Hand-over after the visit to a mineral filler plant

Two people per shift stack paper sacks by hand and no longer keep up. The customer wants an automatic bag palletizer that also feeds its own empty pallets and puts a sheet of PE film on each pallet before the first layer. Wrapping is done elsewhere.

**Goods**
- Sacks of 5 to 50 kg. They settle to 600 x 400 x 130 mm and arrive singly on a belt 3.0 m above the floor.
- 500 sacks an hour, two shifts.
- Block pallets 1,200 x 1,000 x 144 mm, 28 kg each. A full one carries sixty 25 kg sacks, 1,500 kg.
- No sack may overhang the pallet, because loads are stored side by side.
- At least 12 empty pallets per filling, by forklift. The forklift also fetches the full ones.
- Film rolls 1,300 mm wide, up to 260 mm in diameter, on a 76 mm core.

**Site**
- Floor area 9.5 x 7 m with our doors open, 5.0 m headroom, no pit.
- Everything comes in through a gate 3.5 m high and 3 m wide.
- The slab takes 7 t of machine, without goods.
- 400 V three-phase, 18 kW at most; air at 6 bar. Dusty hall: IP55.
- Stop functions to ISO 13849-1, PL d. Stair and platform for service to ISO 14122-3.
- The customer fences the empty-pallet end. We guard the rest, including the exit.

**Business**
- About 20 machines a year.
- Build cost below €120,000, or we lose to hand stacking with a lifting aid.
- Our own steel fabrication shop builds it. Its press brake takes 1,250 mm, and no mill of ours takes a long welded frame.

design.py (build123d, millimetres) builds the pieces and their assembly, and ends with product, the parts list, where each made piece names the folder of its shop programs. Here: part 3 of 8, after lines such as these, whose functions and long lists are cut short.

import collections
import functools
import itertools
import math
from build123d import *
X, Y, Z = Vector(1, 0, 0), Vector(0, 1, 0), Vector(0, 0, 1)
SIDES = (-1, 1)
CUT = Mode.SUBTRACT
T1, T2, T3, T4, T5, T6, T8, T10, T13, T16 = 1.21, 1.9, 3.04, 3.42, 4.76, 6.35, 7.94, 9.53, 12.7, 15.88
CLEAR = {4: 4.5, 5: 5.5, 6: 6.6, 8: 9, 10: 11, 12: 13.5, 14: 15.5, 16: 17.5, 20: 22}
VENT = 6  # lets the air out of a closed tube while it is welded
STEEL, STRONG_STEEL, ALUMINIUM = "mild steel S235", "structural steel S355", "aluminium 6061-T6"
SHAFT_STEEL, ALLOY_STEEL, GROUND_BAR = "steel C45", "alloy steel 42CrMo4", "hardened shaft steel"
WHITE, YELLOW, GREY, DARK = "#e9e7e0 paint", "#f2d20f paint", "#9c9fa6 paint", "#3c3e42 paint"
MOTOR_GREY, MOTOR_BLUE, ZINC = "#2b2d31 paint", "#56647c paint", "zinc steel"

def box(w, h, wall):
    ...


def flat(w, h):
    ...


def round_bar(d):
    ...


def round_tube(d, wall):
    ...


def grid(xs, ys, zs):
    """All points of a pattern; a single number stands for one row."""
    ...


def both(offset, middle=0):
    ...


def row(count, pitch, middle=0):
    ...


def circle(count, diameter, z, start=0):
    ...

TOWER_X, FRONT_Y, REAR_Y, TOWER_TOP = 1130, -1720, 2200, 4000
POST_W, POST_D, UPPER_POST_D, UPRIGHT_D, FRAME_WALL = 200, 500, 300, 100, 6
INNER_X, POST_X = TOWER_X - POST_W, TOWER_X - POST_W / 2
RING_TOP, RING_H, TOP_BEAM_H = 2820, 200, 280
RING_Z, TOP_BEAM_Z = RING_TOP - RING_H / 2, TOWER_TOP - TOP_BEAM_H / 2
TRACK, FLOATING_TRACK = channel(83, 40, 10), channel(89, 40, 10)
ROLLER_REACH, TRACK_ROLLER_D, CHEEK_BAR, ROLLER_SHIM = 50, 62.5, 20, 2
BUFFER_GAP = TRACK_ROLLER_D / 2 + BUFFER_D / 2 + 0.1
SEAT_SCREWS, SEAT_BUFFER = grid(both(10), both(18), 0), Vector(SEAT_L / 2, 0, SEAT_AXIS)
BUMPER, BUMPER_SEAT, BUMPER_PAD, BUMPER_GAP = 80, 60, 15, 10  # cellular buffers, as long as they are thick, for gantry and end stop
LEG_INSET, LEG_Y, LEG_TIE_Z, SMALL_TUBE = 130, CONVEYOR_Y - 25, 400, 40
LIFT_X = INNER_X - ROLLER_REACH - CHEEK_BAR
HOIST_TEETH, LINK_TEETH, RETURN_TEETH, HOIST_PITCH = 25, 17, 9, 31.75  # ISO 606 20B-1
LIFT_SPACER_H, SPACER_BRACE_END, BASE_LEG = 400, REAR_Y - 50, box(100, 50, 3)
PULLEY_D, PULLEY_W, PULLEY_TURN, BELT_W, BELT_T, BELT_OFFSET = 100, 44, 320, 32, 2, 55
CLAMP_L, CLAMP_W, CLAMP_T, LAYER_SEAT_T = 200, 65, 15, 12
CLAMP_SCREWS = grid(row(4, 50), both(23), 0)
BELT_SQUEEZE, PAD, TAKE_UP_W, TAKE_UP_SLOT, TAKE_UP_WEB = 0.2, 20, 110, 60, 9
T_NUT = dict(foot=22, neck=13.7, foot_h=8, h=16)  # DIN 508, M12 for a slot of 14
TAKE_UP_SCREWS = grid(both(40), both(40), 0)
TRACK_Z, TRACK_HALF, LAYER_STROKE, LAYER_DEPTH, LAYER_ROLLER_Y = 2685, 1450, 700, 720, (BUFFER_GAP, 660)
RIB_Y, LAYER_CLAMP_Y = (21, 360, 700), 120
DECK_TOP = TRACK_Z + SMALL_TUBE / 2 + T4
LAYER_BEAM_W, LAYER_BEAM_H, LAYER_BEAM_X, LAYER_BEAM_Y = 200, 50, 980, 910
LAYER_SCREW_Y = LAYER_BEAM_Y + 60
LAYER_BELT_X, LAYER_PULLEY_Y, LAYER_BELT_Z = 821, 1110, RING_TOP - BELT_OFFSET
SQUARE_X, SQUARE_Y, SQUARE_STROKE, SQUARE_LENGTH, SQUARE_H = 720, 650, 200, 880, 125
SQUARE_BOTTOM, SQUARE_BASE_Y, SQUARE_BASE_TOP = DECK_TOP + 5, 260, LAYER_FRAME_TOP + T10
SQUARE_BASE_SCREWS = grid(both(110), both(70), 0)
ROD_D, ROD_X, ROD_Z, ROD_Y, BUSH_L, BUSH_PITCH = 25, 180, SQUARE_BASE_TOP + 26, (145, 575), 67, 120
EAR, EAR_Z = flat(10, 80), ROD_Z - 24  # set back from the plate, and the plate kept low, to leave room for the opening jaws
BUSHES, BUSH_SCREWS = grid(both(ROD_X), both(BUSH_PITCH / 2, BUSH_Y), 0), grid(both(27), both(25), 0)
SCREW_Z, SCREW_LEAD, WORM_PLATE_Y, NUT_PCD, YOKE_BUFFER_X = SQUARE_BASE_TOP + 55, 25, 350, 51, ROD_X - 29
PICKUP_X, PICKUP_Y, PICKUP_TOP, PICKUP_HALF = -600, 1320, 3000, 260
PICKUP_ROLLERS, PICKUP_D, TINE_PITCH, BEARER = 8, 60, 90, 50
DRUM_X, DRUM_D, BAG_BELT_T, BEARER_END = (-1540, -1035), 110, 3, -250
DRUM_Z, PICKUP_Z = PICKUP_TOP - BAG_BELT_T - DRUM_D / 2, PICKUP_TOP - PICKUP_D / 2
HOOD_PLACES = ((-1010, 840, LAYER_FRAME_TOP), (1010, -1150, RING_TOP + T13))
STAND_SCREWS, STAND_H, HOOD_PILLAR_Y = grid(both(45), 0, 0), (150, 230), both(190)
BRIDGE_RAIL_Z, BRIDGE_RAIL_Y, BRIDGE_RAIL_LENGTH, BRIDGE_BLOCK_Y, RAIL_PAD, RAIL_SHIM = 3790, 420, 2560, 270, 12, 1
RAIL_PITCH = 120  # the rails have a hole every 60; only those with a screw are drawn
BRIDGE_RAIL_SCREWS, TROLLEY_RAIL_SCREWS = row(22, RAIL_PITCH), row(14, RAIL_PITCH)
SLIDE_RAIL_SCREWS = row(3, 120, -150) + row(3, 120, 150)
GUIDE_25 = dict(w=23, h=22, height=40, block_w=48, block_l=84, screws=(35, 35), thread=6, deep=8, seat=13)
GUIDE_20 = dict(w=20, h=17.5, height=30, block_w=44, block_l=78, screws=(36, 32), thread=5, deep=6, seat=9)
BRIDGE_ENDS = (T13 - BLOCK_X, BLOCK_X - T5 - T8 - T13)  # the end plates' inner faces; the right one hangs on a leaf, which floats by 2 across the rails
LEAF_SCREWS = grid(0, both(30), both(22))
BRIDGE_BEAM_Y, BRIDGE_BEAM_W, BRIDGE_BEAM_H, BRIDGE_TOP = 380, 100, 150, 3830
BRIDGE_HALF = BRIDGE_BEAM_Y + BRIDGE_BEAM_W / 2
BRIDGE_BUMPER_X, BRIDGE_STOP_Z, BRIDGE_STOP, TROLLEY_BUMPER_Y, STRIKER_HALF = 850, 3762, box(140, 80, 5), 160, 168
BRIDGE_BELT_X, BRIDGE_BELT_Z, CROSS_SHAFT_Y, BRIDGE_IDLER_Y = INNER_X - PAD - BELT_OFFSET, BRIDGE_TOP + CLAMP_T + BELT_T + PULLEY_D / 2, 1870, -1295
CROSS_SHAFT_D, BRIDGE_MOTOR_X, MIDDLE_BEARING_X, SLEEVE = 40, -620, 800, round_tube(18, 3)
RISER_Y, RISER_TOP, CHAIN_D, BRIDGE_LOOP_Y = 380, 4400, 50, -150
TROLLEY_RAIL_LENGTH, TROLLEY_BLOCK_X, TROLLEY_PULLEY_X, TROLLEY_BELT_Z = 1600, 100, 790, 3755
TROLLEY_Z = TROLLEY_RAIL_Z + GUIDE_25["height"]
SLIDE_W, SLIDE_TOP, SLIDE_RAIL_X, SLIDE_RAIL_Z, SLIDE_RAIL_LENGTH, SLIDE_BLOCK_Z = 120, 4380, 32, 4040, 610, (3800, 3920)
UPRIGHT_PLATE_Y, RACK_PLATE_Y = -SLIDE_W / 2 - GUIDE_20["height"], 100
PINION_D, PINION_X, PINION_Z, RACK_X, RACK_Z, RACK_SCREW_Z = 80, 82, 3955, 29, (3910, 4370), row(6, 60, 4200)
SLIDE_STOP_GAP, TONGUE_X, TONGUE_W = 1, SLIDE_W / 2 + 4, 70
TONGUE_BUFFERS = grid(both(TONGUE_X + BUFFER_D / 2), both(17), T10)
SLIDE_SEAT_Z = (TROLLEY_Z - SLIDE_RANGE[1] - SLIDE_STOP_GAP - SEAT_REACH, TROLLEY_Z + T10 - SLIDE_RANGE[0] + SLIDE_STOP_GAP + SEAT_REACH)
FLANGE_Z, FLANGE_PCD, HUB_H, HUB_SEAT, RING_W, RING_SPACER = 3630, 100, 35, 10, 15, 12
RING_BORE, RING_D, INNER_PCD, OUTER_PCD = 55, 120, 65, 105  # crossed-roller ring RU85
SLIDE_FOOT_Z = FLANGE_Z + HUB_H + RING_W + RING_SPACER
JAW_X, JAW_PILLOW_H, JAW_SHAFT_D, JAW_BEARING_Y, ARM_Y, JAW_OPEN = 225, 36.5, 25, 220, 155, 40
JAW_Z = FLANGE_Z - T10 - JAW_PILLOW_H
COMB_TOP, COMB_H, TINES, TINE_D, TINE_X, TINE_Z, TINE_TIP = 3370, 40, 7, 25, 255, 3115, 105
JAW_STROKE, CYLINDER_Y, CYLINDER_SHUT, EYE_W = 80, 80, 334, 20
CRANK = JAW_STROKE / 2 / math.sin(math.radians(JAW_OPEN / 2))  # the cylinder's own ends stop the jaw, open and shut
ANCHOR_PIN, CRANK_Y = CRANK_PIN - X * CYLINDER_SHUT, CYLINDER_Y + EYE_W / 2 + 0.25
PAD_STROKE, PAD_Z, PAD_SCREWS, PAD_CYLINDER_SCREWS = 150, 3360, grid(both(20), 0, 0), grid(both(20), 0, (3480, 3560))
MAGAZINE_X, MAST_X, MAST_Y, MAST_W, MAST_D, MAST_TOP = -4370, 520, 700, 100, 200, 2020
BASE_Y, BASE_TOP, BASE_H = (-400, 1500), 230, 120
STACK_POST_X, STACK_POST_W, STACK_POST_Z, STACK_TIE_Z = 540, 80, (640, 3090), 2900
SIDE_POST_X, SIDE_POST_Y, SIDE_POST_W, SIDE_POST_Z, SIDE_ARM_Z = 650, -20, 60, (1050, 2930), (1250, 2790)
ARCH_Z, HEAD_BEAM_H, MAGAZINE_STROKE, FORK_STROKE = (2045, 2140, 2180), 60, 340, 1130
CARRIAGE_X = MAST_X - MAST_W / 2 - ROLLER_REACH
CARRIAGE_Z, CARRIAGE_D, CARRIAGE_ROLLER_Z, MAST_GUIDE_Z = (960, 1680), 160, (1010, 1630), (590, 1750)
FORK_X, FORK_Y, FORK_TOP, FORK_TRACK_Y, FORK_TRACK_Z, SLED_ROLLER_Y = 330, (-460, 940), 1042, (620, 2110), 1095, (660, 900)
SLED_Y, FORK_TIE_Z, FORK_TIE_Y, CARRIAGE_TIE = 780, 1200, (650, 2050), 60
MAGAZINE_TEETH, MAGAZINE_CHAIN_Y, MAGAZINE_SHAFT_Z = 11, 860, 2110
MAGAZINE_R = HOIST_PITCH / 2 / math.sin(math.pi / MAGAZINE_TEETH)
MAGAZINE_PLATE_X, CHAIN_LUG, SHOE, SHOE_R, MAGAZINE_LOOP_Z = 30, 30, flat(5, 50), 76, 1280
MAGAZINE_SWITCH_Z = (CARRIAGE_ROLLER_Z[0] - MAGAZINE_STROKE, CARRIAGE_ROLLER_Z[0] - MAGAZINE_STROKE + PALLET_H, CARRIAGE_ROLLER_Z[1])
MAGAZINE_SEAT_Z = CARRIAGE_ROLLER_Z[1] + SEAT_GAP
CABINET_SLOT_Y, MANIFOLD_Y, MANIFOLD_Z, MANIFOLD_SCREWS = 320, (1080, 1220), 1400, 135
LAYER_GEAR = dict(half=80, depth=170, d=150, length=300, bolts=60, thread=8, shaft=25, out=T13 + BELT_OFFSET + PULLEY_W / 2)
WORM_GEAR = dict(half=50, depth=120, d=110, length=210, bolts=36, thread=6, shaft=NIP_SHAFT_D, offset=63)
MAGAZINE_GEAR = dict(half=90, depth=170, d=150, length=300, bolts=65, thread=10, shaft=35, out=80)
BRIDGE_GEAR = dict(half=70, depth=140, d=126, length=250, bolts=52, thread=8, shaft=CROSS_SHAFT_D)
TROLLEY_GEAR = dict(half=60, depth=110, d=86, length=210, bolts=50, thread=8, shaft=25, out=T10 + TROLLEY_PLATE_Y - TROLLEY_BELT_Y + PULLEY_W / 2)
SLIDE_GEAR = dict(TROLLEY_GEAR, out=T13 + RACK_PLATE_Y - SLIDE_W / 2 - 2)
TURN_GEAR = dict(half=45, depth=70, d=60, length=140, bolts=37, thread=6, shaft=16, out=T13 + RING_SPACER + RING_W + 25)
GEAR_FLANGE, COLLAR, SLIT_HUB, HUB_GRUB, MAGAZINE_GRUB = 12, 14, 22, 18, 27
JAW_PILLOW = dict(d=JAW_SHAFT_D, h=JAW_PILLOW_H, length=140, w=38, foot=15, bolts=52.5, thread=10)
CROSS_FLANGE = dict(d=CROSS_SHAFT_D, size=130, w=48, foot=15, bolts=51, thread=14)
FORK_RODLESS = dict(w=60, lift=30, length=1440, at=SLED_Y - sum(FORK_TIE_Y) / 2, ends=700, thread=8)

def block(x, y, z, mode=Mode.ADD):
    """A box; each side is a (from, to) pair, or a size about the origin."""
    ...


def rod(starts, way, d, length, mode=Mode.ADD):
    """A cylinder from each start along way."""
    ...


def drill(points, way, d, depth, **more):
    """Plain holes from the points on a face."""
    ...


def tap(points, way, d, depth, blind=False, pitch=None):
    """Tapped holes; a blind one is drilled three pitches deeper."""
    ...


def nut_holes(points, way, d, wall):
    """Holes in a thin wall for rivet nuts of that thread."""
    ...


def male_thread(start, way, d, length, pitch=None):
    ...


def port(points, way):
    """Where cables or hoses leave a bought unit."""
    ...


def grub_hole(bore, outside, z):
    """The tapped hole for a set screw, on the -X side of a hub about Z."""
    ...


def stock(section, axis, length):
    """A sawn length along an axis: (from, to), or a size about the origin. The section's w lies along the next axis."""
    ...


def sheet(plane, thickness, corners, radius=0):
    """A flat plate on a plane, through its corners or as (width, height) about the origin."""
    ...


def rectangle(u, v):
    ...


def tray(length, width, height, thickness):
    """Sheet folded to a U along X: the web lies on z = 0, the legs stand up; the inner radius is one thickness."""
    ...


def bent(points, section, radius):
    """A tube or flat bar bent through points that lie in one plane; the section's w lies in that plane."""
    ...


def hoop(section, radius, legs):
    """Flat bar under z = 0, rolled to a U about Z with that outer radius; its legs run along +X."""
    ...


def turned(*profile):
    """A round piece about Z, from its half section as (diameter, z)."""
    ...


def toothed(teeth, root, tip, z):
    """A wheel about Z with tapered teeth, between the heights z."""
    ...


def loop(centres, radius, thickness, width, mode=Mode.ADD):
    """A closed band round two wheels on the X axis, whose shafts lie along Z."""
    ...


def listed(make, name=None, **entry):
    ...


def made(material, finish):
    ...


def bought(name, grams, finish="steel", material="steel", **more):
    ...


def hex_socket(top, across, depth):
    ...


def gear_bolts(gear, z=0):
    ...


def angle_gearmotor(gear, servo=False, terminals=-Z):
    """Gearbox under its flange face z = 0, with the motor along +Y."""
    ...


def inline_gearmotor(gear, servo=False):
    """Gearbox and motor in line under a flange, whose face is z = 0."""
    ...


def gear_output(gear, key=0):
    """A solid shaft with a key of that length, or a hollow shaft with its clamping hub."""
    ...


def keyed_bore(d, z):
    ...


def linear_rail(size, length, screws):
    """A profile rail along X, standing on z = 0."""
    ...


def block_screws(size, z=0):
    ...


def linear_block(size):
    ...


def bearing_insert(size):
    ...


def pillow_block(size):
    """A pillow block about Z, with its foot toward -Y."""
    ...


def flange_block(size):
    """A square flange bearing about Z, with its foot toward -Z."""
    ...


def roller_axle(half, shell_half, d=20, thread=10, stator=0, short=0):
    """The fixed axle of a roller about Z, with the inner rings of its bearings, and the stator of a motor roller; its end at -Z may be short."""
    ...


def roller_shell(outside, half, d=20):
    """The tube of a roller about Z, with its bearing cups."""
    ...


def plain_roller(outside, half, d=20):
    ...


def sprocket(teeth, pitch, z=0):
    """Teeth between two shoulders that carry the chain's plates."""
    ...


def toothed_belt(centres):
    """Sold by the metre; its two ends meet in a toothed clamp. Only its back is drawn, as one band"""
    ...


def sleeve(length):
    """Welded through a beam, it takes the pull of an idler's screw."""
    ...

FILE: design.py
@made(STEEL, WHITE)
def make_take_up():
    """An idler's pin stands on its top, screwed into a nut in the T-slot; a bolt pushes the nut along +X to tension the belt."""
    with BuildPart() as pad:
        stock(flat(TAKE_UP_W, PAD), "X", TAKE_UP_W)
        with BuildSketch(Plane.XY.offset(-PAD / 2)):
            SlotOverall(TAKE_UP_SLOT, 14)
        extrude(amount=PAD, mode=CUT)
        with BuildSketch(Plane.XY.offset(-PAD / 2)):
            RectangleRounded(TAKE_UP_SLOT, T_NUT["foot"] + 2, 7)
        extrude(amount=PAD - TAKE_UP_WEB, mode=CUT)
        tap([p - Z * PAD / 2 for p in TAKE_UP_SCREWS], Z, 10, PAD)
        tap([X * -TAKE_UP_W / 2], X, 8, (TAKE_UP_W - TAKE_UP_SLOT) / 2 + 2)
    return pad.part


@bought("T-slot nut DIN 508 M12 for a slot of 14, class 10", 35, "blackened steel")
def make_slot_nut():
    """Its shoulders lie on z = 0."""
    with BuildPart() as slot_nut:
        block(T_NUT["foot"], T_NUT["foot"], (-T_NUT["foot_h"], 0))
        block(T_NUT["foot"], T_NUT["neck"], (0, T_NUT["h"] - T_NUT["foot_h"]))
        tap([Z * -T_NUT["foot_h"]], Z, 12, T_NUT["h"])
    return slot_nut.part


# ---------------------------------------------------------------- Layer plates and their frame

@made(STEEL, WHITE)
def make_layer_cross_beam():
    with BuildPart() as beam:
        stock(box(LAYER_BEAM_W, LAYER_BEAM_H, 4), "X", 2 * LAYER_BEAM_X + LAYER_BEAM_W)
        drill(grid(both(POST_X), LAYER_SCREW_Y - LAYER_BEAM_Y, LAYER_BEAM_H / 2), -Z, 20, 4)
        drill(grid(both(POST_X), LAYER_SCREW_Y - LAYER_BEAM_Y, -LAYER_BEAM_H / 2), Z, CLEAR[10], 4)
        nut_holes([p + Z * LAYER_BEAM_H / 2 for p in SQUARE_BASE_SCREWS], -Z, 8, 4)
        nut_holes([p + Vector(HOOD_PLACES[0][0], HOOD_PLACES[0][1] - LAYER_BEAM_Y, LAYER_BEAM_H / 2) for p in STAND_SCREWS], -Z, 8, 4)
    return beam.part


@made(STEEL, WHITE)
def make_layer_side_beam():
    with BuildPart() as beam:
        stock(box(LAYER_BEAM_W, LAYER_BEAM_H, 4), "X", 2 * LAYER_BEAM_Y - LAYER_BEAM_W)
        nut_holes([p + Z * LAYER_BEAM_H / 2 for p in SQUARE_BASE_SCREWS], -Z, 8, 4)
    return beam.part


@made(STEEL, WHITE)
def make_track_hanger():
    with BuildPart() as hanger:
        stock(flat(12, 100), "Z", (TRACK_Z + TRACK["w"] / 2, RING_TOP))
    return hanger.part


LAYER_OPEN_Y = LAYER_ROLLER_Y[1] + LAYER_STROKE
LAYER_SWITCHES = grid(24, (-LAYER_ROLLER_Y[0], -LAYER_OPEN_Y), -TRACK["w"] / 2)


@made(STRONG_STEEL, WHITE)
def make_layer_track():
    """Open toward +X as built, with a buffer between the plates and one beyond each. A switch lies under a roller with the plates shut, another with them open."""
    with BuildPart() as track:
        stock(TRACK, "Y", 2 * TRACK_HALF)
        tap(grid(0, row(3, LAYER_OPEN_Y + BUFFER_GAP), 0), X, 8, TRACK["wall"])
        tap(LAYER_SWITCHES, Z, 12, TRACK["wall"], pitch=1)
    return track.part


@made(STEEL, WHITE)
def make_layer_pulley_plate():
    """Carries the belt's gearmotor at the front, and its take-up at the rear."""
    with BuildPart() as plate:
        sheet(Plane.XY, T13, rectangle((-95, TOWER_X - 50 - LAYER_BELT_X), both(100)), 5)
        drill([(0, 0, 0)], Z, 40, T13)
        drill(gear_bolts(LAYER_GEAR), Z, CLEAR[8], T13)
        drill(TAKE_UP_SCREWS, Z, CLEAR[10], T13)
        tap([p + Vector(HOOD_PLACES[1][0] - LAYER_BELT_X, HOOD_PLACES[1][1] + LAYER_PULLEY_Y, 0) for p in STAND_SCREWS], Z, 8, T13)
    return plate.part


@made(STEEL, YELLOW)
def make_layer_side_bar():
    with BuildPart() as bar:
        stock(flat(SMALL_TUBE, CHEEK_BAR), "Y", (1, LAYER_DEPTH))
        tap(grid(CHEEK_BAR / 2, LAYER_ROLLER_Y, 0), -X, 16, CHEEK_BAR)
    return bar.part


@made(STEEL, YELLOW)
def make_layer_rib():
    with BuildPart() as rib:
        stock(box(SMALL_TUBE, SMALL_TUBE, 3), "X", 2 * LIFT_X)
    return rib.part


@made(STEEL, YELLOW)
def make_layer_deck():
    with BuildPart() as deck:
        sheet(Plane.XY, T4, rectangle(both(LIFT_X + CHEEK_BAR), (1, LAYER_DEPTH)), 3)
    return deck.part


@made(STEEL, YELLOW)
def make_layer_skin():
    """Closes the plate's underside, so that it slides over the stack."""
    with BuildPart() as skin:
        sheet(Plane.XY, T1, rectangle(both(LIFT_X + CHEEK_BAR / 2), (RIB_Y[0] - 10, RIB_Y[-1] + 10)), 3)
    return skin.part


@made(STEEL, YELLOW)
def make_layer_clamp_seat():
    with BuildPart() as seat:
        stock(flat(LAYER_SEAT_T, CLAMP_L), "Z", (DECK_TOP - LAYER_BELT_Z, CLAMP_W / 2))
        tap([Vector(LAYER_SEAT_T / 2, p.X, p.Y) for p in CLAMP_SCREWS], -X, 8, LAYER_SEAT_T)
    return seat.part


@bought("toothed belt AT10 x 32, steel cords, 4760 long", 980, "#d8d8d2 plastic", "TPU")
def make_layer_belt():
    return toothed_belt(2 * LAYER_PULLEY_Y)


LAYER_MOTOR = "bevel geared motor 400 V 1.1 kW, 12:1, 85 Nm, IP55, with brake, encoder and thermal protector"


@bought(LAYER_MOTOR, 27000, MOTOR_GREY)
def make_layer_motor():
    return angle_gearmotor(LAYER_GEAR)


@bought(LAYER_MOTOR, 520)
def make_layer_motor_shaft():
    return gear_output(LAYER_GEAR, 36)


# ---------------------------------------------------------------- Squaring units

@made(STEEL, WHITE)
def make_squaring_base():
    with BuildPart() as base:
        sheet(Plane.XY, T10, (2 * ROD_X + 100, LAYER_BEAM_W), 8)
        drill(SQUARE_BASE_SCREWS, Z, CLEAR[8], T10)
        tap([bush + p - Y * SQUARE_BASE_Y for bush in BUSHES for p in BUSH_SCREWS], Z, 6, T10)
    return base.part


@made(STEEL, WHITE)
def make_worm_plate():
    with BuildPart() as plate:
        sheet(Plane.XZ, T10, rectangle(both(55), (SQUARE_BASE_TOP - SCREW_Z, 55)))
        drill([(0, 0, 0)], -Y, 36, T10)
        drill(grid(both(WORM_GEAR["bolts"]), 0, both(WORM_GEAR["bolts"])), -Y, CLEAR[6], T10)
    return plate.part


@made(STEEL, YELLOW)
def make_squaring_plate():
    with BuildPart() as plate:
        tray(SQUARE_LENGTH, SQUARE_H, 30, T5)
    return plate.part


@made(STEEL, YELLOW)
def make_squaring_arm():
    """Stands in the plate's channel, and reaches over the layer belt to the ear."""
    with BuildPart() as arm:
        low, top, neck, end = SQUARE_BOTTOM + 15, SQUARE_BOTTOM + SQUARE_H - 10, LAYER_BELT_Z + 40, ROD_Y[0] - EAR["w"]
        sheet(Plane.YZ.offset(-T8 / 2), T8, ((T5, low), (28, low), (28, neck), (end, neck), (end, EAR_Z), (80, top), (T5, top)))
    return arm.part


@made(STEEL, YELLOW)
def make_squaring_ear():
    with BuildPart() as ear:
        stock(EAR, "X", 2 * ROD_X + 50)
        drill(grid(both(ROD_X), -EAR["w"] / 2, ROD_Z - EAR_Z), Y, CLEAR[10], EAR["w"])
    return ear.part


@made(GROUND_BAR, "chrome")
def make_guide_rod():
    with BuildPart() as shaft:
        stock(round_bar(ROD_D), "Y", ROD_Y)
        tap([Y * ROD_Y[0]], Y, 10, 20, blind=True)
        tap([Y * ROD_Y[1]], -Y, 10, 20, blind=True)
    return shaft.part


def nut_screws(y):
    return [Vector(p.X, y, p.Y) for p in circle(4, NUT_PCD, 0, 45)]


@made(STEEL, WHITE)
def make_yoke():
    with BuildPart() as yoke:
        low = ROD_Z - SCREW_Z
        sheet(Plane.XZ, T13, ((-ROD_X - 25, low - 14), (ROD_X + 25, low - 14), (ROD_X + 25, low + 20), (40, 42), (-40, 42), (-ROD_X - 25, low + 20)), 8)
        drill([(0, 0, 0)], -Y, 30, T13)
        drill(grid(both(ROD_X), 0, low), -Y, CLEAR[10], T13)
        tap(nut_screws(0), -Y, 6, T13)
        tap(grid(both(YOKE_BUFFER_X), 0, low), -Y, 8, T13)
    return yoke.part

@bought("linear ball bushing in housing SC25UU, sealed", 600, "aluminium", "aluminium")
def make_rod_bushing():
    with BuildPart() as housing:
        block(76, BUSH_L, (0, 42))
        block(40, BUSH_L, (0, 52))
        rod((0, -BUSH_L / 2, ROD_Z - SQUARE_BASE_TOP), Y, ROD_D + 0.04, BUSH_L, CUT)
        drill(BUSH_SCREWS, Z, CLEAR[6], 42)
    return housing.part


BALL_SCREW = "ball screw 25 x 25 with flanged nut and stop collar"


@bought(BALL_SCREW, 1600)
def make_ball_screw():
    with BuildPart() as spindle:
        turned((0, -WORM_GEAR["depth"] - SLIT_HUB), (WORM_GEAR["shaft"], -WORM_GEAR["depth"] - SLIT_HUB), (WORM_GEAR["shaft"], 295), (36, 295), (36, 304), (34, 305), (0, 305))
    return spindle.part


@bought(BALL_SCREW, 450)
def make_ball_nut():
    with BuildPart() as nut:
        turned((25.1, 0), (64, 0), (64, 12), (39, 12), (39, 56), (25.1, 56))
        drill(circle(4, NUT_PCD, 0, 45), Z, CLEAR[6], 12)
    return nut.part


SQUARING_MOTOR = "worm geared motor 400 V 0.37 kW, 5:1, 5.2 Nm, IP55, hollow shaft with clamping hub, absolute encoder and thermal protector"


@bought(SQUARING_MOTOR, 8000, MOTOR_BLUE)
def make_squaring_motor():
    """Its terminal box faces outward, away from the opening jaws."""
    return angle_gearmotor(WORM_GEAR, terminals=Z)


@bought(SQUARING_MOTOR, 600)
def make_squaring_motor_shaft():
    return gear_output(WORM_GEAR)


# ---------------------------------------------------------------- Bag infeed and pickup rollers; their own Y runs from the bags' centre line

@made(STEEL, DARK)
def make_infeed_bearer():
    with BuildPart() as bearer:
        stock(box(BEARER, BEARER, 3), "X", (DRUM_X[0] - 60, BEARER_END))
    return bearer.part


@made(STEEL, WHITE)
def make_outrigger():
    with BuildPart() as beam:
        stock(box(BEARER, BEARER, 3), "Y", (LAYER_BEAM_Y + LAYER_BEAM_W / 2, REAR_Y - POST_W / 2))
    return beam.part


@made(STEEL, WHITE)
def make_belt_side_plate():
    """Beyond the belt it carries each pickup roller on a finger, so that the tines can pass between them."""
    with BuildPart() as plate:
        foot, front = RING_TOP + 15, DRUM_X[1] + 70
        with BuildSketch(Plane.XZ.offset(-T6 / 2)) as outline:
            Polygon(*rectangle((DRUM_X[0] - 30, front), (foot, PICKUP_TOP + 40)), align=None)
            fillet(outline.vertices(), 15)
            Polygon(*rectangle((front - 20, PICKUP_ROLLER_X[-1] + 20), (foot, RING_TOP + 90)), align=None)
            with Locations(*((x, PICKUP_Z - 45) for x in PICKUP_ROLLER_X)):
                SlotCenterToCenter(90, 36, rotation=90)
            with Locations((DRUM_X[0], DRUM_Z)):
                SlotCenterToCenter(20, CLEAR[10], mode=CUT)  # the tail drum slides here to tension the belt
        extrude(amount=T6)
        drill([(DRUM_X[1], T6 / 2, DRUM_Z)], -Y, CLEAR[10], T6)
        drill(grid(PICKUP_ROLLER_X, T6 / 2, PICKUP_Z), -Y, CLEAR[8], T6)
    return plate.part


@made(STEEL, WHITE)
def make_belt_bed():
    with BuildPart() as bed:
        sheet(Plane.XY, T3, rectangle((DRUM_X[0] + 70, DRUM_X[1] - 70), both(PICKUP_HALF)))
    return bed.part


PICKUP_ROLLER_X = row(PICKUP_ROLLERS, TINE_PITCH, PICKUP_X)


@made(STEEL, WHITE)
def make_bag_stop():
    with BuildPart() as stop:
        sheet(Plane.YZ, T5, rectangle(both(150), (RING_TOP + BEARER, PICKUP_TOP + 70)))
        tap([Z * (PICKUP_TOP + 40)], X, 12, T5, pitch=1)
    return stop.part


DRUM_MOTOR = "drum motor 110 mm, 400 V 0.12 kW, 0.5 m/s, 12 Nm, IP66, with thermal protector"
TAIL_DRUM = "idler drum 110 mm with sealed bearings"
PICKUP_ROLLER = "conveyor roller 60 mm with two grooves, sealed bearings"
MOTOR_ROLLER = "motor roller 60 mm, 24 V 50 W, 0.5 m/s, 2.5 Nm, with two grooves and thermal protector"
GROOVE_Y, GROOVE_R = 15, 22


@bought(DRUM_MOTOR, 5000)
def make_drum_motor_axle():
    return roller_axle(PICKUP_HALF, PICKUP_HALF - 8, stator=80)


@bought(DRUM_MOTOR, 5500)
def make_drum_motor_shell():
    return plain_roller(DRUM_D, PICKUP_HALF - 8)


@bought(TAIL_DRUM, 1300)
def make_tail_drum_axle():
    return roller_axle(PICKUP_HALF, PICKUP_HALF - 8)


@bought(TAIL_DRUM, 4500)
def make_tail_drum():
    return plain_roller(DRUM_D, PICKUP_HALF - 8)


@bought("conveyor belt 490 wide, rubber, with hinged lacing", 2400, "black rubber", "rubber")
def make_bag_belt():
    with BuildPart() as belt:
        loop(DRUM_X[1] - DRUM_X[0], DRUM_D / 2, BAG_BELT_T, 490)
    return belt.part


def grooved_roller():
    with BuildPart() as roller:
        roller_shell(PICKUP_D, PICKUP_HALF - 6, 14)
        turned((36, -26), (PICKUP_D - 4, -26), (PICKUP_D - 4, 26), (36, 26))
        for z in both(GROOVE_Y):
            rod((0, 0, z - 4), Z, PICKUP_D + 1, 8, CUT)
            turned((36, z - 4), (2 * GROOVE_R, z - 4), (2 * GROOVE_R, z + 4), (36, z + 4))
    return roller.part


@bought(PICKUP_ROLLER, 600)
def make_pickup_axle():
    return roller_axle(PICKUP_HALF, PICKUP_HALF - 6, 14, 8)


@bought(PICKUP_ROLLER, 1100, ZINC)
def make_pickup_roller():
    return grooved_roller()


@bought(MOTOR_ROLLER, 1500)
def make_motor_roller_axle():
    return roller_axle(PICKUP_HALF, PICKUP_HALF - 6, 14, 8, stator=44)


@bought(MOTOR_ROLLER, 1300, ZINC)
def make_motor_roller():
    return grooved_roller()


@bought("drive belt 5 mm, polyurethane, endless", 8, "green plastic", "TPU")
def make_roller_belt():
    with BuildPart() as belt:
        loop(TINE_PITCH, GROOVE_R, 5, 5)
    return belt.part


@made(STEEL, WHITE)
def make_stand_foot():
    with BuildPart() as foot:
        sheet(Plane.XY, T6, (120, 56), 5)
        drill(STAND_SCREWS, Z, CLEAR[8], T6)
    return foot.part


def stand_post(height):
    with BuildPart() as post:
        stock(box(SMALL_TUBE, SMALL_TUBE, 3), "Z", (T6, height))
    return post.part


@made(STEEL, WHITE)
def make_short_stand_post():
    return stand_post(STAND_H[0])


@made(STEEL, WHITE)
def make_tall_stand_post():
    return stand_post(STAND_H[1])


@made(STEEL, YELLOW)
def make_shelf():
    """The stand's screws are driven through its two large holes."""
    with BuildPart() as shelf:
        sheet(Plane.XY, T6, (140, 420), 5)
        drill(STAND_SCREWS, Z, 16, T6)
        tap(grid(0, [*HOOD_PILLAR_Y, *both(MANIFOLD_SCREWS)], 0), Z, 6, T6)
    return shelf.part


@made(STEEL, YELLOW)
def make_hood():
    with BuildPart() as hood:
        tray(440, 160, 90, T2)
        drill(grid(HOOD_PILLAR_Y, 0, 0), Z, CLEAR[6], T2)
    return hood.part


def manifold(slices):
    with BuildPart() as unit:
        block(100, 300, (0, 8))
        block(100, 240, (0, 40))
        for y in row(slices, 230 / slices):
            block(84, both(100 / slices, y), (40, 75))
        drill(grid(0, both(MANIFOLD_SCREWS), 0), Z, CLEAR[6], 8)
        port(grid([x for offset in (44, 33, 22, 11) for x in both(offset)], 120, (18, 32)), Y)
    return unit.part


@bought("valve terminal 24 V, ten 5/2 valves with check valves, and fieldbus", 2200, "aluminium", "aluminium")
def make_valve_terminal():
    return manifold(10)


@bought("fieldbus input and output module 24 V, IP67, M12 sockets", 900, "black plastic", "PA6")
def make_field_module():
    return manifold(4)


def rail_pad(length, screws):
    """A strip under a rail, along X. It is drilled in line after welding, and is too long for the mill, so the rail is levelled on a shim"""
    with BuildPart() as pad:
        stock(flat(40, RAIL_PAD), "X", length)
        tap(grid(screws, 0, RAIL_PAD / 2), -Z, 6, RAIL_PAD)
    return pad.part


@bought("laminated shim 25 x 1 x 160, in layers of 0.05", 30, "stainless steel")
def make_rail_shim():
    """Peeled until the rail lies straight within 0.05 a metre"""
    with BuildPart() as shim:
        block(160, 25, (-RAIL_SHIM, 0))
        drill(grid(both(RAIL_PITCH / 2), 0, 0), -Z, CLEAR[6], RAIL_SHIM)
    return shim.part


@made(STEEL, WHITE)
def make_bridge_rail_pad():
    return rail_pad(BRIDGE_RAIL_LENGTH, BRIDGE_RAIL_SCREWS)


@made(STEEL, YELLOW)
def make_trolley_rail_pad():
    return rail_pad(TROLLEY_RAIL_LENGTH, TROLLEY_RAIL_SCREWS)


GANTRY_GUIDE = "linear guide HGR25, cut to length, with two sealed blocks HGH25CA"
SLIDE_GUIDE = "linear guide HGR20 x 610 with two sealed blocks HGH20CA"


@bought(GANTRY_GUIDE, 8200)
def make_bridge_rail():
    return linear_rail(GUIDE_25, BRIDGE_RAIL_LENGTH, BRIDGE_RAIL_SCREWS)


@bought(GANTRY_GUIDE, 510)
def make_gantry_block():
    return linear_block(GUIDE_25)


@bought(GANTRY_GUIDE, 5100)
def make_trolley_rail():
    return linear_rail(GUIDE_25, TROLLEY_RAIL_LENGTH, TROLLEY_RAIL_SCREWS)


@bought(SLIDE_GUIDE, 1440)
def make_slide_rail():
    return linear_rail(GUIDE_20, SLIDE_RAIL_LENGTH, SLIDE_RAIL_SCREWS)


@bought(SLIDE_GUIDE, 300)
def make_slide_block():
    return linear_block(GUIDE_20)


BRIDGE_BLOCK_SCREWS = [Vector(0, y + p.X, p.Y) for y in both(BRIDGE_BLOCK_Y) for p in block_screws(GUIDE_25)]


@made(STEEL, YELLOW)
def make_bridge_end_plate():
    """At the left it is screwed flat to its blocks, at the right to the middle of the leaf."""
    with BuildPart() as plate:
        low, top = BRIDGE_TOP - BRIDGE_BEAM_H - 10 - BRIDGE_RAIL_Z, BRIDGE_TOP - BRIDGE_RAIL_Z
        sheet(Plane.YZ, T13, rectangle(both(BRIDGE_HALF), (low, top)))
        drill(BRIDGE_BLOCK_SCREWS, X, CLEAR[6], T13)
        drill(LEAF_SCREWS, X, CLEAR[8], T13)
    return plate.part


@made(STRONG_STEEL, YELLOW)
def make_bridge_leaf():
    """Stiff upright and along the rail, it bends across it, so that the right blocks follow their rail with 600 N for 2 mm"""
    with BuildPart() as leaf:
        sheet(Plane.YZ, T5, (2 * BRIDGE_BLOCK_Y + 70, 80), 5)
        drill(BRIDGE_BLOCK_SCREWS, X, CLEAR[6], T5)
        drill(LEAF_SCREWS, X, CLEAR[8], T5)
    return leaf.part


@made(STEEL, YELLOW)
def make_leaf_packer():
    with BuildPart() as packer:
        sheet(Plane.YZ, T8, (90, 70), 5)
        tap(LEAF_SCREWS, X, 8, T8)
    return packer.part


@made(STEEL, YELLOW)
def make_bumper_pad():
    with BuildPart() as pad:
        stock(flat(BUMPER_SEAT, BUMPER_PAD), "X", BUMPER)
        tap([Z * BUMPER_PAD / 2], -Z, 12, BUMPER_PAD)
    return pad.part


@made(STEEL, YELLOW)
def make_bridge_beam():
    """The front one takes the sleeves of the belt's take-up in its holes."""
    with BuildPart() as beam:
        stock(box(BRIDGE_BEAM_W, BRIDGE_BEAM_H, 4), "X", BRIDGE_ENDS)
        drill([Z * -BRIDGE_BEAM_H / 2], Z, VENT, 4)
        for side in SIDES:
            drill([Vector(p.X - TROLLEY_PULLEY_X, side * BRIDGE_BEAM_W / 2, p.Y) for p in TAKE_UP_SCREWS], -Y * side, SLEEVE["d"], 4)
    return beam.part


@made(STEEL, YELLOW)
def make_bridge_sleeve():
    return sleeve(BRIDGE_BEAM_W)


@made(STEEL, YELLOW)
def make_trolley_motor_plate():
    with BuildPart() as plate:
        sheet(Plane.XZ, T10, rectangle((-66, BRIDGE_ENDS[1] - TROLLEY_PULLEY_X), both(66)))
        drill([(0, 0, 0)], -Y, 40, T10)
        tap(grid(both(TROLLEY_GEAR["bolts"]), 0, both(TROLLEY_GEAR["bolts"])), -Y, 8, T10)
    return plate.part


@made(STEEL, YELLOW)
def make_chain_riser():
    """Carries the moving end of the first cable chain, above the tower."""
    with BuildPart() as riser:
        stock(flat(12, 100), "Z", (BRIDGE_TOP - 130, RISER_TOP))
    return riser.part


@made(STEEL, YELLOW)
def make_chain_shelf():
    with BuildPart() as shelf:
        sheet(Plane.XY, T6, rectangle((-190, 10), both(40)), 5)
    return shelf.part


@made(STEEL, YELLOW)
def make_chain_trough():
    """The lower run of the trolley's cable chain lies on it."""
    with BuildPart() as trough:
        stock(flat(100, 4), "X", 2 * TROLLEY_PULLEY_X + 100)
    return trough.part


@made(GROUND_BAR, "steel")
def make_cross_shaft():
    """Ground bar g6, oiled and unpainted, so that it slides through its bearings and hubs."""
    with BuildPart() as shaft:
        stock(round_bar(CROSS_SHAFT_D), "X", 2 * round(TOWER_X + T16 + CROSS_FLANGE["w"] + COLLAR))
    return shaft.part


CROSS_BEARING = "flange bearing UCF208, sealed, with set screw"


@bought(CROSS_BEARING, 1500, MOTOR_GREY, "cast iron")
def make_cross_shaft_bearing():
    return flange_block(CROSS_FLANGE)


@bought(CROSS_BEARING, 350)
def make_cross_shaft_ring():
    return bearing_insert(CROSS_FLANGE)


@bought("push-on end cover for UCF208", 70, "black plastic", "PP")
def make_bearing_cap():
    with BuildPart() as cap:
        boss, top = 0.78 * CROSS_FLANGE["size"] - 0.06, CROSS_FLANGE["w"] / 2 + COLLAR + 4
        turned((boss + 1, 4), (boss + 5, 4), (boss + 5, 24), (boss - 15, top + 2.5), (0, top + 2.5), (0, top), (boss - 18, top), (boss - 6, 24), (boss - 6, 18), (boss, 18), (boss, 5))
    return cap.part


@made(STEEL, WHITE)
def make_torque_plate():
    """Its foot spans the cross beam's wall from corner to corner"""
    with BuildPart() as plate:
        half, reach = 68, REAR_Y - POST_W - CROSS_SHAFT_Y
        low, top = both(TOP_BEAM_H / 2 - 10, TOP_BEAM_Z - BRIDGE_BELT_Z)
        sheet(Plane.YZ, T10, ((-half, -half), (reach, low), (reach, top), (-half, half)))
        drill([(0, 0, 0)], X, 60, T10)
        drill(grid(0, both(BRIDGE_GEAR["bolts"]), both(BRIDGE_GEAR["bolts"])), X, CLEAR[8], T10)
    return plate.part


BRIDGE_MOTOR = "bevel servo geared motor 400 V 2 kW, 8:1, 48 Nm, IP65, hollow shaft with clamping hub, brake, absolute encoder and thermal sensor"
TROLLEY_MOTOR = "planetary servo geared motor 400 V 1 kW, 10:1, 30 Nm, IP65, with spring brake, absolute encoder and thermal sensor"
SLIDE_MOTOR = "planetary servo geared motor 400 V 1.5 kW, 15:1, 65 Nm, IP65, with spring brake, absolute encoder and thermal sensor"
TURN_MOTOR = "strain wave servo geared motor 400 V 0.4 kW, 100:1, 40 Nm, IP65, with absolute encoder and thermal sensor"


@bought(BRIDGE_MOTOR, 19000, MOTOR_GREY)
def make_bridge_motor():
    return angle_gearmotor(BRIDGE_GEAR, servo=True)


@bought(BRIDGE_MOTOR, 1400)
def make_bridge_motor_shaft():
    return gear_output(BRIDGE_GEAR)


@bought(TROLLEY_MOTOR, 8400, MOTOR_GREY)
def make_trolley_motor():
    return inline_gearmotor(TROLLEY_GEAR, servo=True)


@bought(TROLLEY_MOTOR, 400)
def make_trolley_motor_shaft():
    return gear_output(TROLLEY_GEAR, 36)


@bought("toothed belt AT10 x 32, steel cords, 6650 long", 1350, "#303234 plastic", "TPU")
def make_bridge_belt():
    return toothed_belt(CROSS_SHAFT_Y - BRIDGE_IDLER_Y)


@bought("toothed belt AT10 x 32, steel cords, 3480 long", 720, "#303234 plastic", "TPU")
def make_trolley_belt():
    return toothed_belt(2 * TROLLEY_PULLEY_X)


# ---------------------------------------------------------------- Trolley, slide and turning unit; their own Z is the turning axis

@made(STEEL, YELLOW)
def make_trolley_plate():
    with BuildPart() as plate:
        sheet(Plane.XY, T10, (2 * TROLLEY_BLOCK_X + 100, 2 * BRIDGE_BEAM_Y + 80), 15)
        block(170, (UPRIGHT_PLATE_Y - T13, RACK_PLATE_Y - 8), (0, T10), CUT)
        for side in SIDES:
            block((side * TONGUE_X, side * TROLLEY_BLOCK_X), TONGUE_W, (0, T10))
        tap(TONGUE_BUFFERS, -Z, 8, T10)
        drill([p + q for p in grid(both(TROLLEY_BLOCK_X), both(BRIDGE_BEAM_Y), 0) for q in block_screws(GUIDE_25)], Z, CLEAR[6], T10)
    return plate.part


TROLLEY_RIB = flat(45, 10)


@made(STEEL, YELLOW)
def make_trolley_rib():
    with BuildPart() as rib:
        stock(TROLLEY_RIB, "Y", 2 * BRIDGE_BEAM_Y - 60)
    return rib.part


@made(STEEL, YELLOW)
def make_striker():
    """Hangs under the ribs. Its bumpers meet the bridge's end plates beyond each end of the trolley's travel"""
    with BuildPart() as striker:
        stock(box(BUMPER_SEAT, BUMPER, 3), "X", 2 * (STRIKER_HALF - BUMPER_PAD))
    return striker.part


def slide_block_screws(y):
    return [Vector(x + p.Y, y, z + p.X) for x in both(SLIDE_RAIL_X) for z in SLIDE_BLOCK_Z for p in block_screws(GUIDE_20)]


@made(STEEL, YELLOW)
def make_trolley_upright():
    with BuildPart() as upright:
        sheet(Plane.XZ, T13, rectangle(both(80), (SLIDE_BLOCK_Z[0] - 40, SLIDE_BLOCK_Z[1] + 50)), 8)
        drill(slide_block_screws(0), -Y, CLEAR[5], T13)
    return upright.part


@made(STEEL, YELLOW)
def make_trolley_gusset():
    with BuildPart() as gusset:
        sheet(Plane.YZ.offset(-T6 / 2), T6, ((0, 0), (0, 60), (-15, 60), (-130, 15), (-130, 0)))
    return gusset.part


@made(STEEL, YELLOW)
def make_pinion_plate():
    with BuildPart() as plate:
        sheet(Plane.XZ, T13, rectangle(both(66), (TROLLEY_Z + T10 - PINION_Z, 66)))
        drill([(0, 0, 0)], -Y, 40, T13)
        tap(grid(both(SLIDE_GEAR["bolts"]), 0, both(SLIDE_GEAR["bolts"])), -Y, 8, T13)
    return plate.part


TROLLEY_SEAT_Z = TROLLEY_BELT_Z + PULLEY_D / 2 + BELT_T
HANGER_L, HANGER_Z = CLAMP_L - 40, (TROLLEY_SEAT_Z + CLAMP_T, TROLLEY_Z)
SHELF_Z = TROLLEY_Z + T10 + HANGER_L


@made(STEEL, YELLOW)
def make_clamp_hanger():
    """A second one stands on end on the trolley plate; with its shelf it carries the moving end of the second cable chain."""
    with BuildPart() as hanger:
        stock(flat(HANGER_L, 12), "Z", HANGER_Z)
    return hanger.part


@bought(SLIDE_MOTOR, 9500, MOTOR_GREY)
def make_slide_motor():
    return inline_gearmotor(SLIDE_GEAR, servo=True)


@bought(SLIDE_MOTOR, 380)
def make_slide_motor_shaft():
    return gear_output(SLIDE_GEAR, 32)


RACK_SET = "rack and pinion set, module 2, 40 teeth, hardened"


@bought(RACK_SET, 1900, "blackened steel")
def make_rack():
    """Lies with its side on the slide's rear face; its teeth point to +X."""
    with BuildPart() as rack:
        pitch, line = 2 * math.pi, PINION_X - PINION_D / 2
        gaps = [PINION_Z + pitch * k for k in range(-6, 66)]
        flank = [point for z in gaps for point in ((line + 2, z - 2.4), (line - 2.5, z - 0.75), (line - 2.5, z + 0.75), (line + 2, z + 2.4))]
        sheet(Plane.XZ.offset(-24), 24, [(RACK_X - 9, RACK_Z[0]), (line + 2, RACK_Z[0]), *flank, (line + 2, RACK_Z[1]), (RACK_X - 9, RACK_Z[1])])
        drill(grid(RACK_X, 0, RACK_SCREW_Z), Y, CLEAR[6], 24)
        rod(grid(RACK_X, 17, RACK_SCREW_Z), Y, 11, 7, CUT)
    return rack.part


@bought(RACK_SET, 800, "blackened steel")
def make_pinion():
    with BuildPart() as pinion:
        toothed(40, PINION_D / 2 - 2.5, PINION_D / 2 + 2, (0, 24))
        rod((0, 0, 0), -Z, 45, 13)
        keyed_bore(SLIDE_GEAR["shaft"], (-13, 24))
        grub_hole(SLIDE_GEAR["shaft"], 45, -6.5)
    return pinion.part


@made(ALUMINIUM, YELLOW)
def make_slide_tube():
    with BuildPart() as tube:
        stock(box(SLIDE_W, SLIDE_W, 8), "Z", (SLIDE_FOOT_Z + T13, SLIDE_TOP))
        tap(grid(both(SLIDE_RAIL_X), -SLIDE_W / 2, [SLIDE_RAIL_Z + z for z in SLIDE_RAIL_SCREWS]), Y, 5, 8)
        for side in SIDES:
            tap([Vector(side * SLIDE_W / 2, p.Y, z + p.X) for z in SLIDE_SEAT_Z for p in SEAT_SCREWS], -X * side, 6, 8)
        tap(grid(RACK_X, SLIDE_W / 2, RACK_SCREW_Z), -Y, 6, 8)
        drill([(SLIDE_W / 2, 0, SLIDE_FOOT_Z + 275)], -X, 65, 8)  # a hand reaches the turning motor's plugs here
    return tube.part


@made(ALUMINIUM, YELLOW)
def make_slide_foot():
    with BuildPart() as foot:
        sheet(Plane.XY, T13, (140, 140), 15)
        drill([(0, 0, 0)], Z, 24, T13)
        tap(gear_bolts(TURN_GEAR), Z, TURN_GEAR["thread"], T13)
        tap(circle(8, OUTER_PCD, 0, 22.5), Z, 5, T13)
    return foot.part


@bought(TURN_MOTOR, 3100, MOTOR_GREY)
def make_turn_motor():
    """Screwed down from above, it lifts out of the slide and leaves the gripper hanging in its ring."""
    return inline_gearmotor(TURN_GEAR, servo="rear")


@bought(TURN_MOTOR, 200)
def make_turn_motor_shaft():
    return gear_output(TURN_GEAR, 28)


@made(ALUMINIUM, "aluminium")
def make_ring_spacer():
    with BuildPart() as spacer:
        turned((90, 0), (RING_D, 0), (RING_D, RING_SPACER), (90, RING_SPACER))
        drill(circle(8, OUTER_PCD, RING_SPACER, 22.5), -Z, CLEAR[5], RING_SPACER)
    return spacer.part


CROSSED_ROLLER = "crossed-roller ring RU85, with lip seals"


@bought(CROSSED_ROLLER, 620)
def make_turn_outer_ring():
    with BuildPart() as ring:
        turned((84.1, 0), (RING_D, 0), (RING_D, RING_W), (84.1, RING_W), (84.1, 11.05), (91.2, RING_W / 2), (84.1, 3.95))
        drill(circle(8, OUTER_PCD, 0, 22.5), Z, CLEAR[5], RING_W)
    return ring.part


@bought(CROSSED_ROLLER, 380)
def make_turn_inner_ring():
    with BuildPart() as ring:
        turned((RING_BORE, 0), (84, 0), (84, 4), (91, RING_W / 2), (84, 11), (84, RING_W), (RING_BORE, RING_W))
        tap(circle(8, INNER_PCD, 0, 22.5), Z, 5, RING_W)
    return ring.part


DOWEL = Vector(FLANGE_PCD / 2, 0, 0).rotate(Axis.Z, 30)


@made(SHAFT_STEEL, "blackened steel")
def make_gripper_hub():
    with BuildPart() as hub:
        top = HUB_H + RING_W - 2
        turned((TURN_GEAR["shaft"], 0), (125, 0), (125, 12), (80, 12), (80, HUB_H), (RING_BORE - 0.04, HUB_H), (RING_BORE - 0.04, top - 1), (RING_BORE - 2, top),
               (TURN_GEAR["shaft"], top))
        keyed_bore(TURN_GEAR["shaft"], (0, top))
        drill(circle(8, INNER_PCD, 0, 22.5), Z, CLEAR[5], HUB_H)
        drill(circle(8, INNER_PCD, 0, 22.5), Z, 10, HUB_SEAT, flat=True)
        tap(circle(6, FLANGE_PCD, 0), Z, 8, 12)
        drill([DOWEL], Z, 7.98, 12, ream=True)
    return hub.part


def make_dowel():
    with BuildPart() as pin:
        turned((0, 0), (7, 0), (8, 1), (8, 19), (7, 20), (0, 20))
    return pin.part


listed(make_dowel, bought="ISO2338 8x20")


# ---------------------------------------------------------------- Gripper; the jaw that is built is the one at +X

@made(STEEL, YELLOW)
def make_gripper_plate():
    with BuildPart() as plate:
        with BuildSketch():
            RectangleRounded(2 * JAW_X + 140, 2 * JAW_BEARING_Y + 50, 15)
            with Locations(*grid(both(JAW_X + 55), 0, 0)):
                RectangleRounded(230, 370, 25, mode=CUT)
            with Locations(*grid(0, both(185), 0)):
                RectangleRounded(250, 70, 25, mode=CUT)
        extrude(amount=T10)
        drill(circle(6, FLANGE_PCD, 0), Z, CLEAR[8], T10)
        drill([DOWEL], Z, 8.03, T10, ream=True)
        tap(grid([x for middle in both(JAW_X) for x in both(JAW_PILLOW["bolts"], middle)], both(JAW_BEARING_Y), 0), Z, 10, T10)
    return plate.part


@made(STEEL, YELLOW)
def make_cylinder_lug():
    with BuildPart() as lug:
        top = FLANGE_Z - T10 - ANCHOR_PIN.Z
        sheet(Plane.XZ, T13, ((-20, -20), (20, -20), (20, 50), (70, top), (-15, top)))
        tap([(0, 0, 0)], -Y, 12, T13)
    return lug.part


@made(STEEL, YELLOW)
def make_pad_bracket():
    with BuildPart() as bracket:
        sheet(Plane.XZ, T8, rectangle(both(35), (3460, FLANGE_Z - T10)))
        drill(PAD_CYLINDER_SCREWS, -Y, CLEAR[6], T8)
    return bracket.part


@made(STRONG_STEEL, YELLOW)
def make_jaw_shaft():
    with BuildPart() as shaft:
        stock(round_bar(JAW_SHAFT_D), "Y", 2 * (JAW_BEARING_Y + COLLAR) + JAW_PILLOW["w"])
    return shaft.part


@made(STEEL, YELLOW)
def make_jaw_arm():
    with BuildPart() as arm:
        stock(box(50, 60, 3), "Z", (COMB_TOP - JAW_Z, 22))
        drill([(0, -30, 0)], Y, JAW_SHAFT_D, 60)
    return arm.part


@made(STEEL, YELLOW)
def make_crank():
    with BuildPart() as crank:
        with BuildSketch(Plane.XZ):
            with Locations((CRANK / 2, 0)):
                SlotCenterToCenter(CRANK, 46)
        extrude(amount=T13)
        drill([(0, 0, 0)], -Y, JAW_SHAFT_D, T13)
        tap([X * CRANK], -Y, 12, T13)
    return crank.part


@made(STEEL, YELLOW)
def make_comb_bar():
    with BuildPart() as bar:
        stock(box(COMB_H, 80, 4), "Y", (TINES - 1) * TINE_PITCH + 60)
    return bar.part


@made(STEEL, YELLOW)
def make_tine():
    with BuildPart() as tine:
        bent([(0, 0, COMB_TOP - COMB_H - TINE_Z), (0, 0, 0), (TINE_TIP - TINE_X, 0, 0)], round_tube(TINE_D, 2), 2.5 * TINE_D)
    return tine.part


JAW_BEARING = "pillow block UCP205, sealed, with set screw"


@bought(JAW_BEARING, 660, YELLOW, "cast iron")
def make_jaw_pillow_block():
    return pillow_block(JAW_PILLOW)


@bought(JAW_BEARING, 120)
def make_jaw_bearing_ring():
    return bearing_insert(JAW_PILLOW)


JAW_CYLINDER = "air cylinder ISO 15552 63 x 80, 6 bar, with eyes, end cushions, scraper and reed switches"


@bought(JAW_CYLINDER, 2100, "aluminium", "aluminium")
def make_jaw_cylinder():
    """Its rear eye lies at the origin, the rod points to +X."""
    with BuildPart() as barrel:
        sheet(Plane.YZ.offset(32), 201, (75, 75), 9)
        rod((0, -EYE_W / 2, 0), Y, 36, EYE_W)
        block((0, 32), EYE_W, 36)
        rod((233, 0, 0), X, 45, 20)
        rod(grid((48, 217), 0, -37.5), -Z, 17, 12)
        port([(48, 0, -49.5), (78, 0, -37.5)], -Z)
        rod((70, 0, 0), X, 63.1, JAW_STROKE + 31, CUT)
        rod((70, 0, 0), X, 20.1, 190, CUT)
        rod((0, -EYE_W / 2, 0), Y, 16.05, EYE_W, CUT)
    return barrel.part


@bought(JAW_CYLINDER, 800, "chrome")
def make_jaw_cylinder_rod():
    with BuildPart() as piston:
        rod((70.5, 0, 0), X, 63, 30)
        rod((70.5, 0, 0), X, 20, 230)
        block((295, CYLINDER_SHUT), 16, 22)
        rod((CYLINDER_SHUT, -EYE_W / 2, 0), Y, 40, EYE_W)
        rod((CYLINDER_SHUT, -EYE_W / 2, 0), Y, 16.05, EYE_W, CUT)
    return piston.part


@bought("shoulder screw ISO 7379 16 x 20, M12", 75, "blackened steel")
def make_shoulder_screw():
    with BuildPart() as pin:
        turned((0, 0), (16, 0), (16, EYE_W + 0.5), (24, EYE_W + 0.5), (24, EYE_W + 11), (0, EYE_W + 11))
        hex_socket(EYE_W + 11, 8, 6)
        male_thread((0, 0, 0), -Z, 12, 14)
    return pin.part


PAD_CYLINDER = "guided air cylinder 32 x 150, 6 bar, with reed switches"


@bought(PAD_CYLINDER, 1900, "aluminium", "aluminium")
def make_pad_cylinder():
    with BuildPart() as body:
        block(112, 48, (12, PAD_STROKE + 92))
        rod(grid(both(39), 0, 12), Z, 16.1, PAD_STROKE + 80, CUT)
        rod((0, 0, 12), Z, 16.1, 60, CUT)
        rod((0, 0, 50), Z, 32.1, PAD_STROKE + 26, CUT)
        tap([p + Vector(0, 24, -PAD_Z) for p in PAD_CYLINDER_SCREWS], -Y, 6, 11)
        port(grid(both(10), -24, PAD_STROKE + 78), -Y)
    return body.part


@bought(PAD_CYLINDER, 1150, "chrome")
def make_pad_cylinder_rods():
    with BuildPart() as rods:
        block(110, 44, (0, 11.5))
        rod(grid(both(39), 0, 0), Z, 16, PAD_STROKE + 85)
        rod((0, 0, 0), Z, 16, PAD_STROKE + 60)
        rod((0, 0, PAD_STROKE + 50.5), Z, 32, 25)
        tap(PAD_SCREWS, Z, 6, 11.5)
    return rods.part


@made(ALUMINIUM, "aluminium")
def make_pad_plate():
    with BuildPart() as plate:
        sheet(Plane.XY, T5, (240, 400), 30)
        drill(PAD_SCREWS, Z, CLEAR[6], T5)
    return plate.part


@made("rubber NR", "black rubber")
def make_pad_rubber():
    with BuildPart() as rubber:
        sheet(Plane.XY, 8, (240, 400), 30)
        drill(PAD_SCREWS, Z, 16, 8)
    return rubber.part


# ---------------------------------------------------------------- Pallet magazine

@made(STEEL, WHITE)
def make_base_leg():
    """Two more lie on the ends of the lift motor's spacer, and lead the drive chains' pull to the post's rear corner"""
    with BuildPart() as leg:
        stock(BASE_LEG, "Z", (T8, BASE_TOP))
    return leg.part


@made(STEEL, WHITE)
def make_base_beam():
    with BuildPart() as beam:
        stock(box(BASE_H, MAST_W, 4), "Y", BASE_Y)
        drill([Z * -BASE_H / 2], Z, VENT, 4)
    return beam.part


@made(STEEL, WHITE)
def make_base_tie():
    with BuildPart() as tie:
        stock(box(MAST_W, BASE_H - 20, 4), "X", 2 * MAST_X - MAST_W)
        drill([Z * (10 - BASE_H / 2)], Z, VENT, 4)
    return tie.part


@made(STEEL, WHITE)
def make_mast():
    with BuildPart() as mast:
        stock(box(MAST_W, MAST_D, 4), "Z", (BASE_TOP, MAST_TOP - T10))
    return mast.part


HEAD_SCREWS = grid(0, both(55), 0)


@made(STEEL, WHITE)
def make_mast_cap():
    with BuildPart() as cap:
        sheet(Plane.XY, T10, (MAST_W, MAST_D), 8)
        tap(HEAD_SCREWS, Z, 10, T10)
    return cap.part


@made(STRONG_STEEL, WHITE)
def make_mast_guide():
    with BuildPart() as guide:
        stock(TRACK, "Z", MAST_GUIDE_Z)
        tap([Z * (CARRIAGE_ROLLER_Z[0] - MAGAZINE_STROKE - BUFFER_GAP)], Y, 8, TRACK["wall"])
        tap([Vector(p.Y, 0, MAGAZINE_SEAT_Z + p.X) for p in SEAT_SCREWS], Y, 6, TRACK["wall"])
        tap(grid(TRACK["w"] / 2, 22, MAGAZINE_SWITCH_Z), -X, 12, TRACK["wall"], pitch=1)
    return guide.part


@made(STEEL, WHITE)
def make_stack_post():
    with BuildPart() as post:
        stock(box(STACK_POST_W, STACK_POST_W, 3), "Z", STACK_POST_Z)
    return post.part

@made(STEEL, WHITE)
def make_stack_post_cap():
    with BuildPart() as cap:
        sheet(Plane.XY, T3, (STACK_POST_W, STACK_POST_W), 6)
    return cap.part


@made(STEEL, WHITE)
def make_stack_tie():
    with BuildPart() as tie:
        stock(box(SMALL_TUBE, SMALL_TUBE, 3), "X", 2 * STACK_POST_X - STACK_POST_W)
    return tie.part


@made(STEEL, WHITE)
def make_side_post():
    with BuildPart() as post:
        stock(box(SIDE_POST_W, SIDE_POST_W, 3), "Z", SIDE_POST_Z)
    return post.part


STACK_POST_Y = MAST_Y - MAST_D / 2 - STACK_POST_W / 2


@made(STEEL, WHITE)
def make_side_arm():
    with BuildPart() as arm:
        stock(box(SMALL_TUBE, SMALL_TUBE, 3), "Y", (SIDE_POST_Y - 340, STACK_POST_Y + 30))
    return arm.part


@made(STEEL, WHITE)
def make_side_arm_stub():
    with BuildPart() as stub:
        stock(box(SMALL_TUBE, 25, 3), "X", (STACK_POST_X + STACK_POST_W / 2, SIDE_POST_X + SIDE_POST_W / 2))
    return stub.part


@made(STEEL, WHITE)
def make_head_beam():
    with BuildPart() as beam:
        stock(box(MAST_D - 10, HEAD_BEAM_H, 4), "X", 2 * MAST_X + MAST_W)
        for x in both(MAST_X):
            drill([p + Vector(x, 0, HEAD_BEAM_H / 2) for p in HEAD_SCREWS], -Z, 20, 4)
            drill([p + Vector(x, 0, -HEAD_BEAM_H / 2) for p in HEAD_SCREWS], Z, CLEAR[10], 4)
    return beam.part


@made(STEEL, WHITE)
def make_arch():
    with BuildPart() as arch:
        half, (low, side, crown) = STACK_POST_X - STACK_POST_W / 2 - 2, ARCH_Z
        with BuildSketch(Plane.XZ):
            with BuildLine():
                Polyline((-half, side), (-half, low), (half, low), (half, side))
                ThreePointArc((half, side), (0, crown), (-half, side))
            make_face()
        extrude(amount=T5)
        drill([Z * (side - 10)], -Y, 30, T5)
    return arch.part


MAGAZINE_SHAFT_Y = MAGAZINE_CHAIN_Y + round(MAGAZINE_R)


@made(STEEL, WHITE)
def make_magazine_motor_plate():
    """Sits like a saddle on the head beam, and is welded across its top and down its rear wall."""
    with BuildPart() as plate:
        front, rear = both(MAST_D / 2 - 5, MAST_Y - MAGAZINE_SHAFT_Y)
        low, seat = MAST_TOP - MAGAZINE_SHAFT_Z, MAST_TOP + HEAD_BEAM_H - MAGAZINE_SHAFT_Z
        sheet(Plane.YZ, T13, ((front, seat), (rear, seat), (rear, low), (90, low), (90, 85), (rear - 20, 85), (front, seat + 25)))
        drill([(0, 0, 0)], X, 50, T13)
        drill(grid(0, both(MAGAZINE_GEAR["bolts"]), both(MAGAZINE_GEAR["bolts"])), X, CLEAR[10], T13)
    return plate.part


@made(STEEL, WHITE)
def make_head_gusset():
    with BuildPart() as gusset:
        sheet(Plane.XZ, T8, ((0, 0), (0, 95), (-12, 95), (-130, 12), (-130, 0)))
    return gusset.part


@made(STEEL, WHITE)
def make_chain_shoe():
    """Lies 1.5 over the chain's plates, so that no roller can climb a tooth"""
    with BuildPart() as shoe:
        hoop(SHOE, SHOE_R, 25)
    return shoe.part


MAGAZINE_MOTOR = "bevel geared motor 400 V 0.75 kW, 80:1, 360 Nm, IP55, with spring brake, absolute encoder and thermal protector"


@bought(MAGAZINE_MOTOR, 31000, MOTOR_GREY)
def make_magazine_motor():
    return angle_gearmotor(MAGAZINE_GEAR)


@bought(MAGAZINE_MOTOR, 830)
def make_magazine_motor_shaft():
    return gear_output(MAGAZINE_GEAR, 50)


@bought("sprocket 20B-1, 11 teeth, bore 35 with keyway and set screw", 1700, "blackened steel")
def make_magazine_sprocket():
    with BuildPart() as wheel:
        sprocket(MAGAZINE_TEETH, HOIST_PITCH)
        rod((0, 0, 0), Z, 65, 36)
        keyed_bore(MAGAZINE_GEAR["shaft"], (-20, 36))
        grub_hole(MAGAZINE_GEAR["shaft"], 65, MAGAZINE_GRUB)
    return wheel.part


@made(STEEL, YELLOW)
def make_carriage_cheek():
    with BuildPart() as cheek:
        stock(flat(CHEEK_BAR, CARRIAGE_D), "Z", CARRIAGE_Z)
        tap(grid(CHEEK_BAR / 2, 0, CARRIAGE_ROLLER_Z), -X, 16, CHEEK_BAR)
    return cheek.part


@made(STEEL, YELLOW)
def make_carriage_top_tie():
    with BuildPart() as tie:
        stock(box(CARRIAGE_TIE + 40, CARRIAGE_TIE, 5), "X", 2 * (CARRIAGE_X - CHEEK_BAR))
    return tie.part


@made(STEEL, YELLOW)
def make_cylinder_tie():
    with BuildPart() as tie:
        stock(box(CARRIAGE_TIE, CARRIAGE_TIE, 4), "X", 2 * (CARRIAGE_X - CHEEK_BAR))
        nut_holes(grid(both(FORK_RODLESS["w"] / 4), 0, -CARRIAGE_TIE / 2), Z, 8, 4)
    return tie.part


@made(STEEL, YELLOW)
def make_tie_stub():
    with BuildPart() as stub:
        stock(flat(12, 40), "Z", (FORK_TRACK_Z + TRACK["w"] / 2, FORK_TIE_Z))
    return stub.part
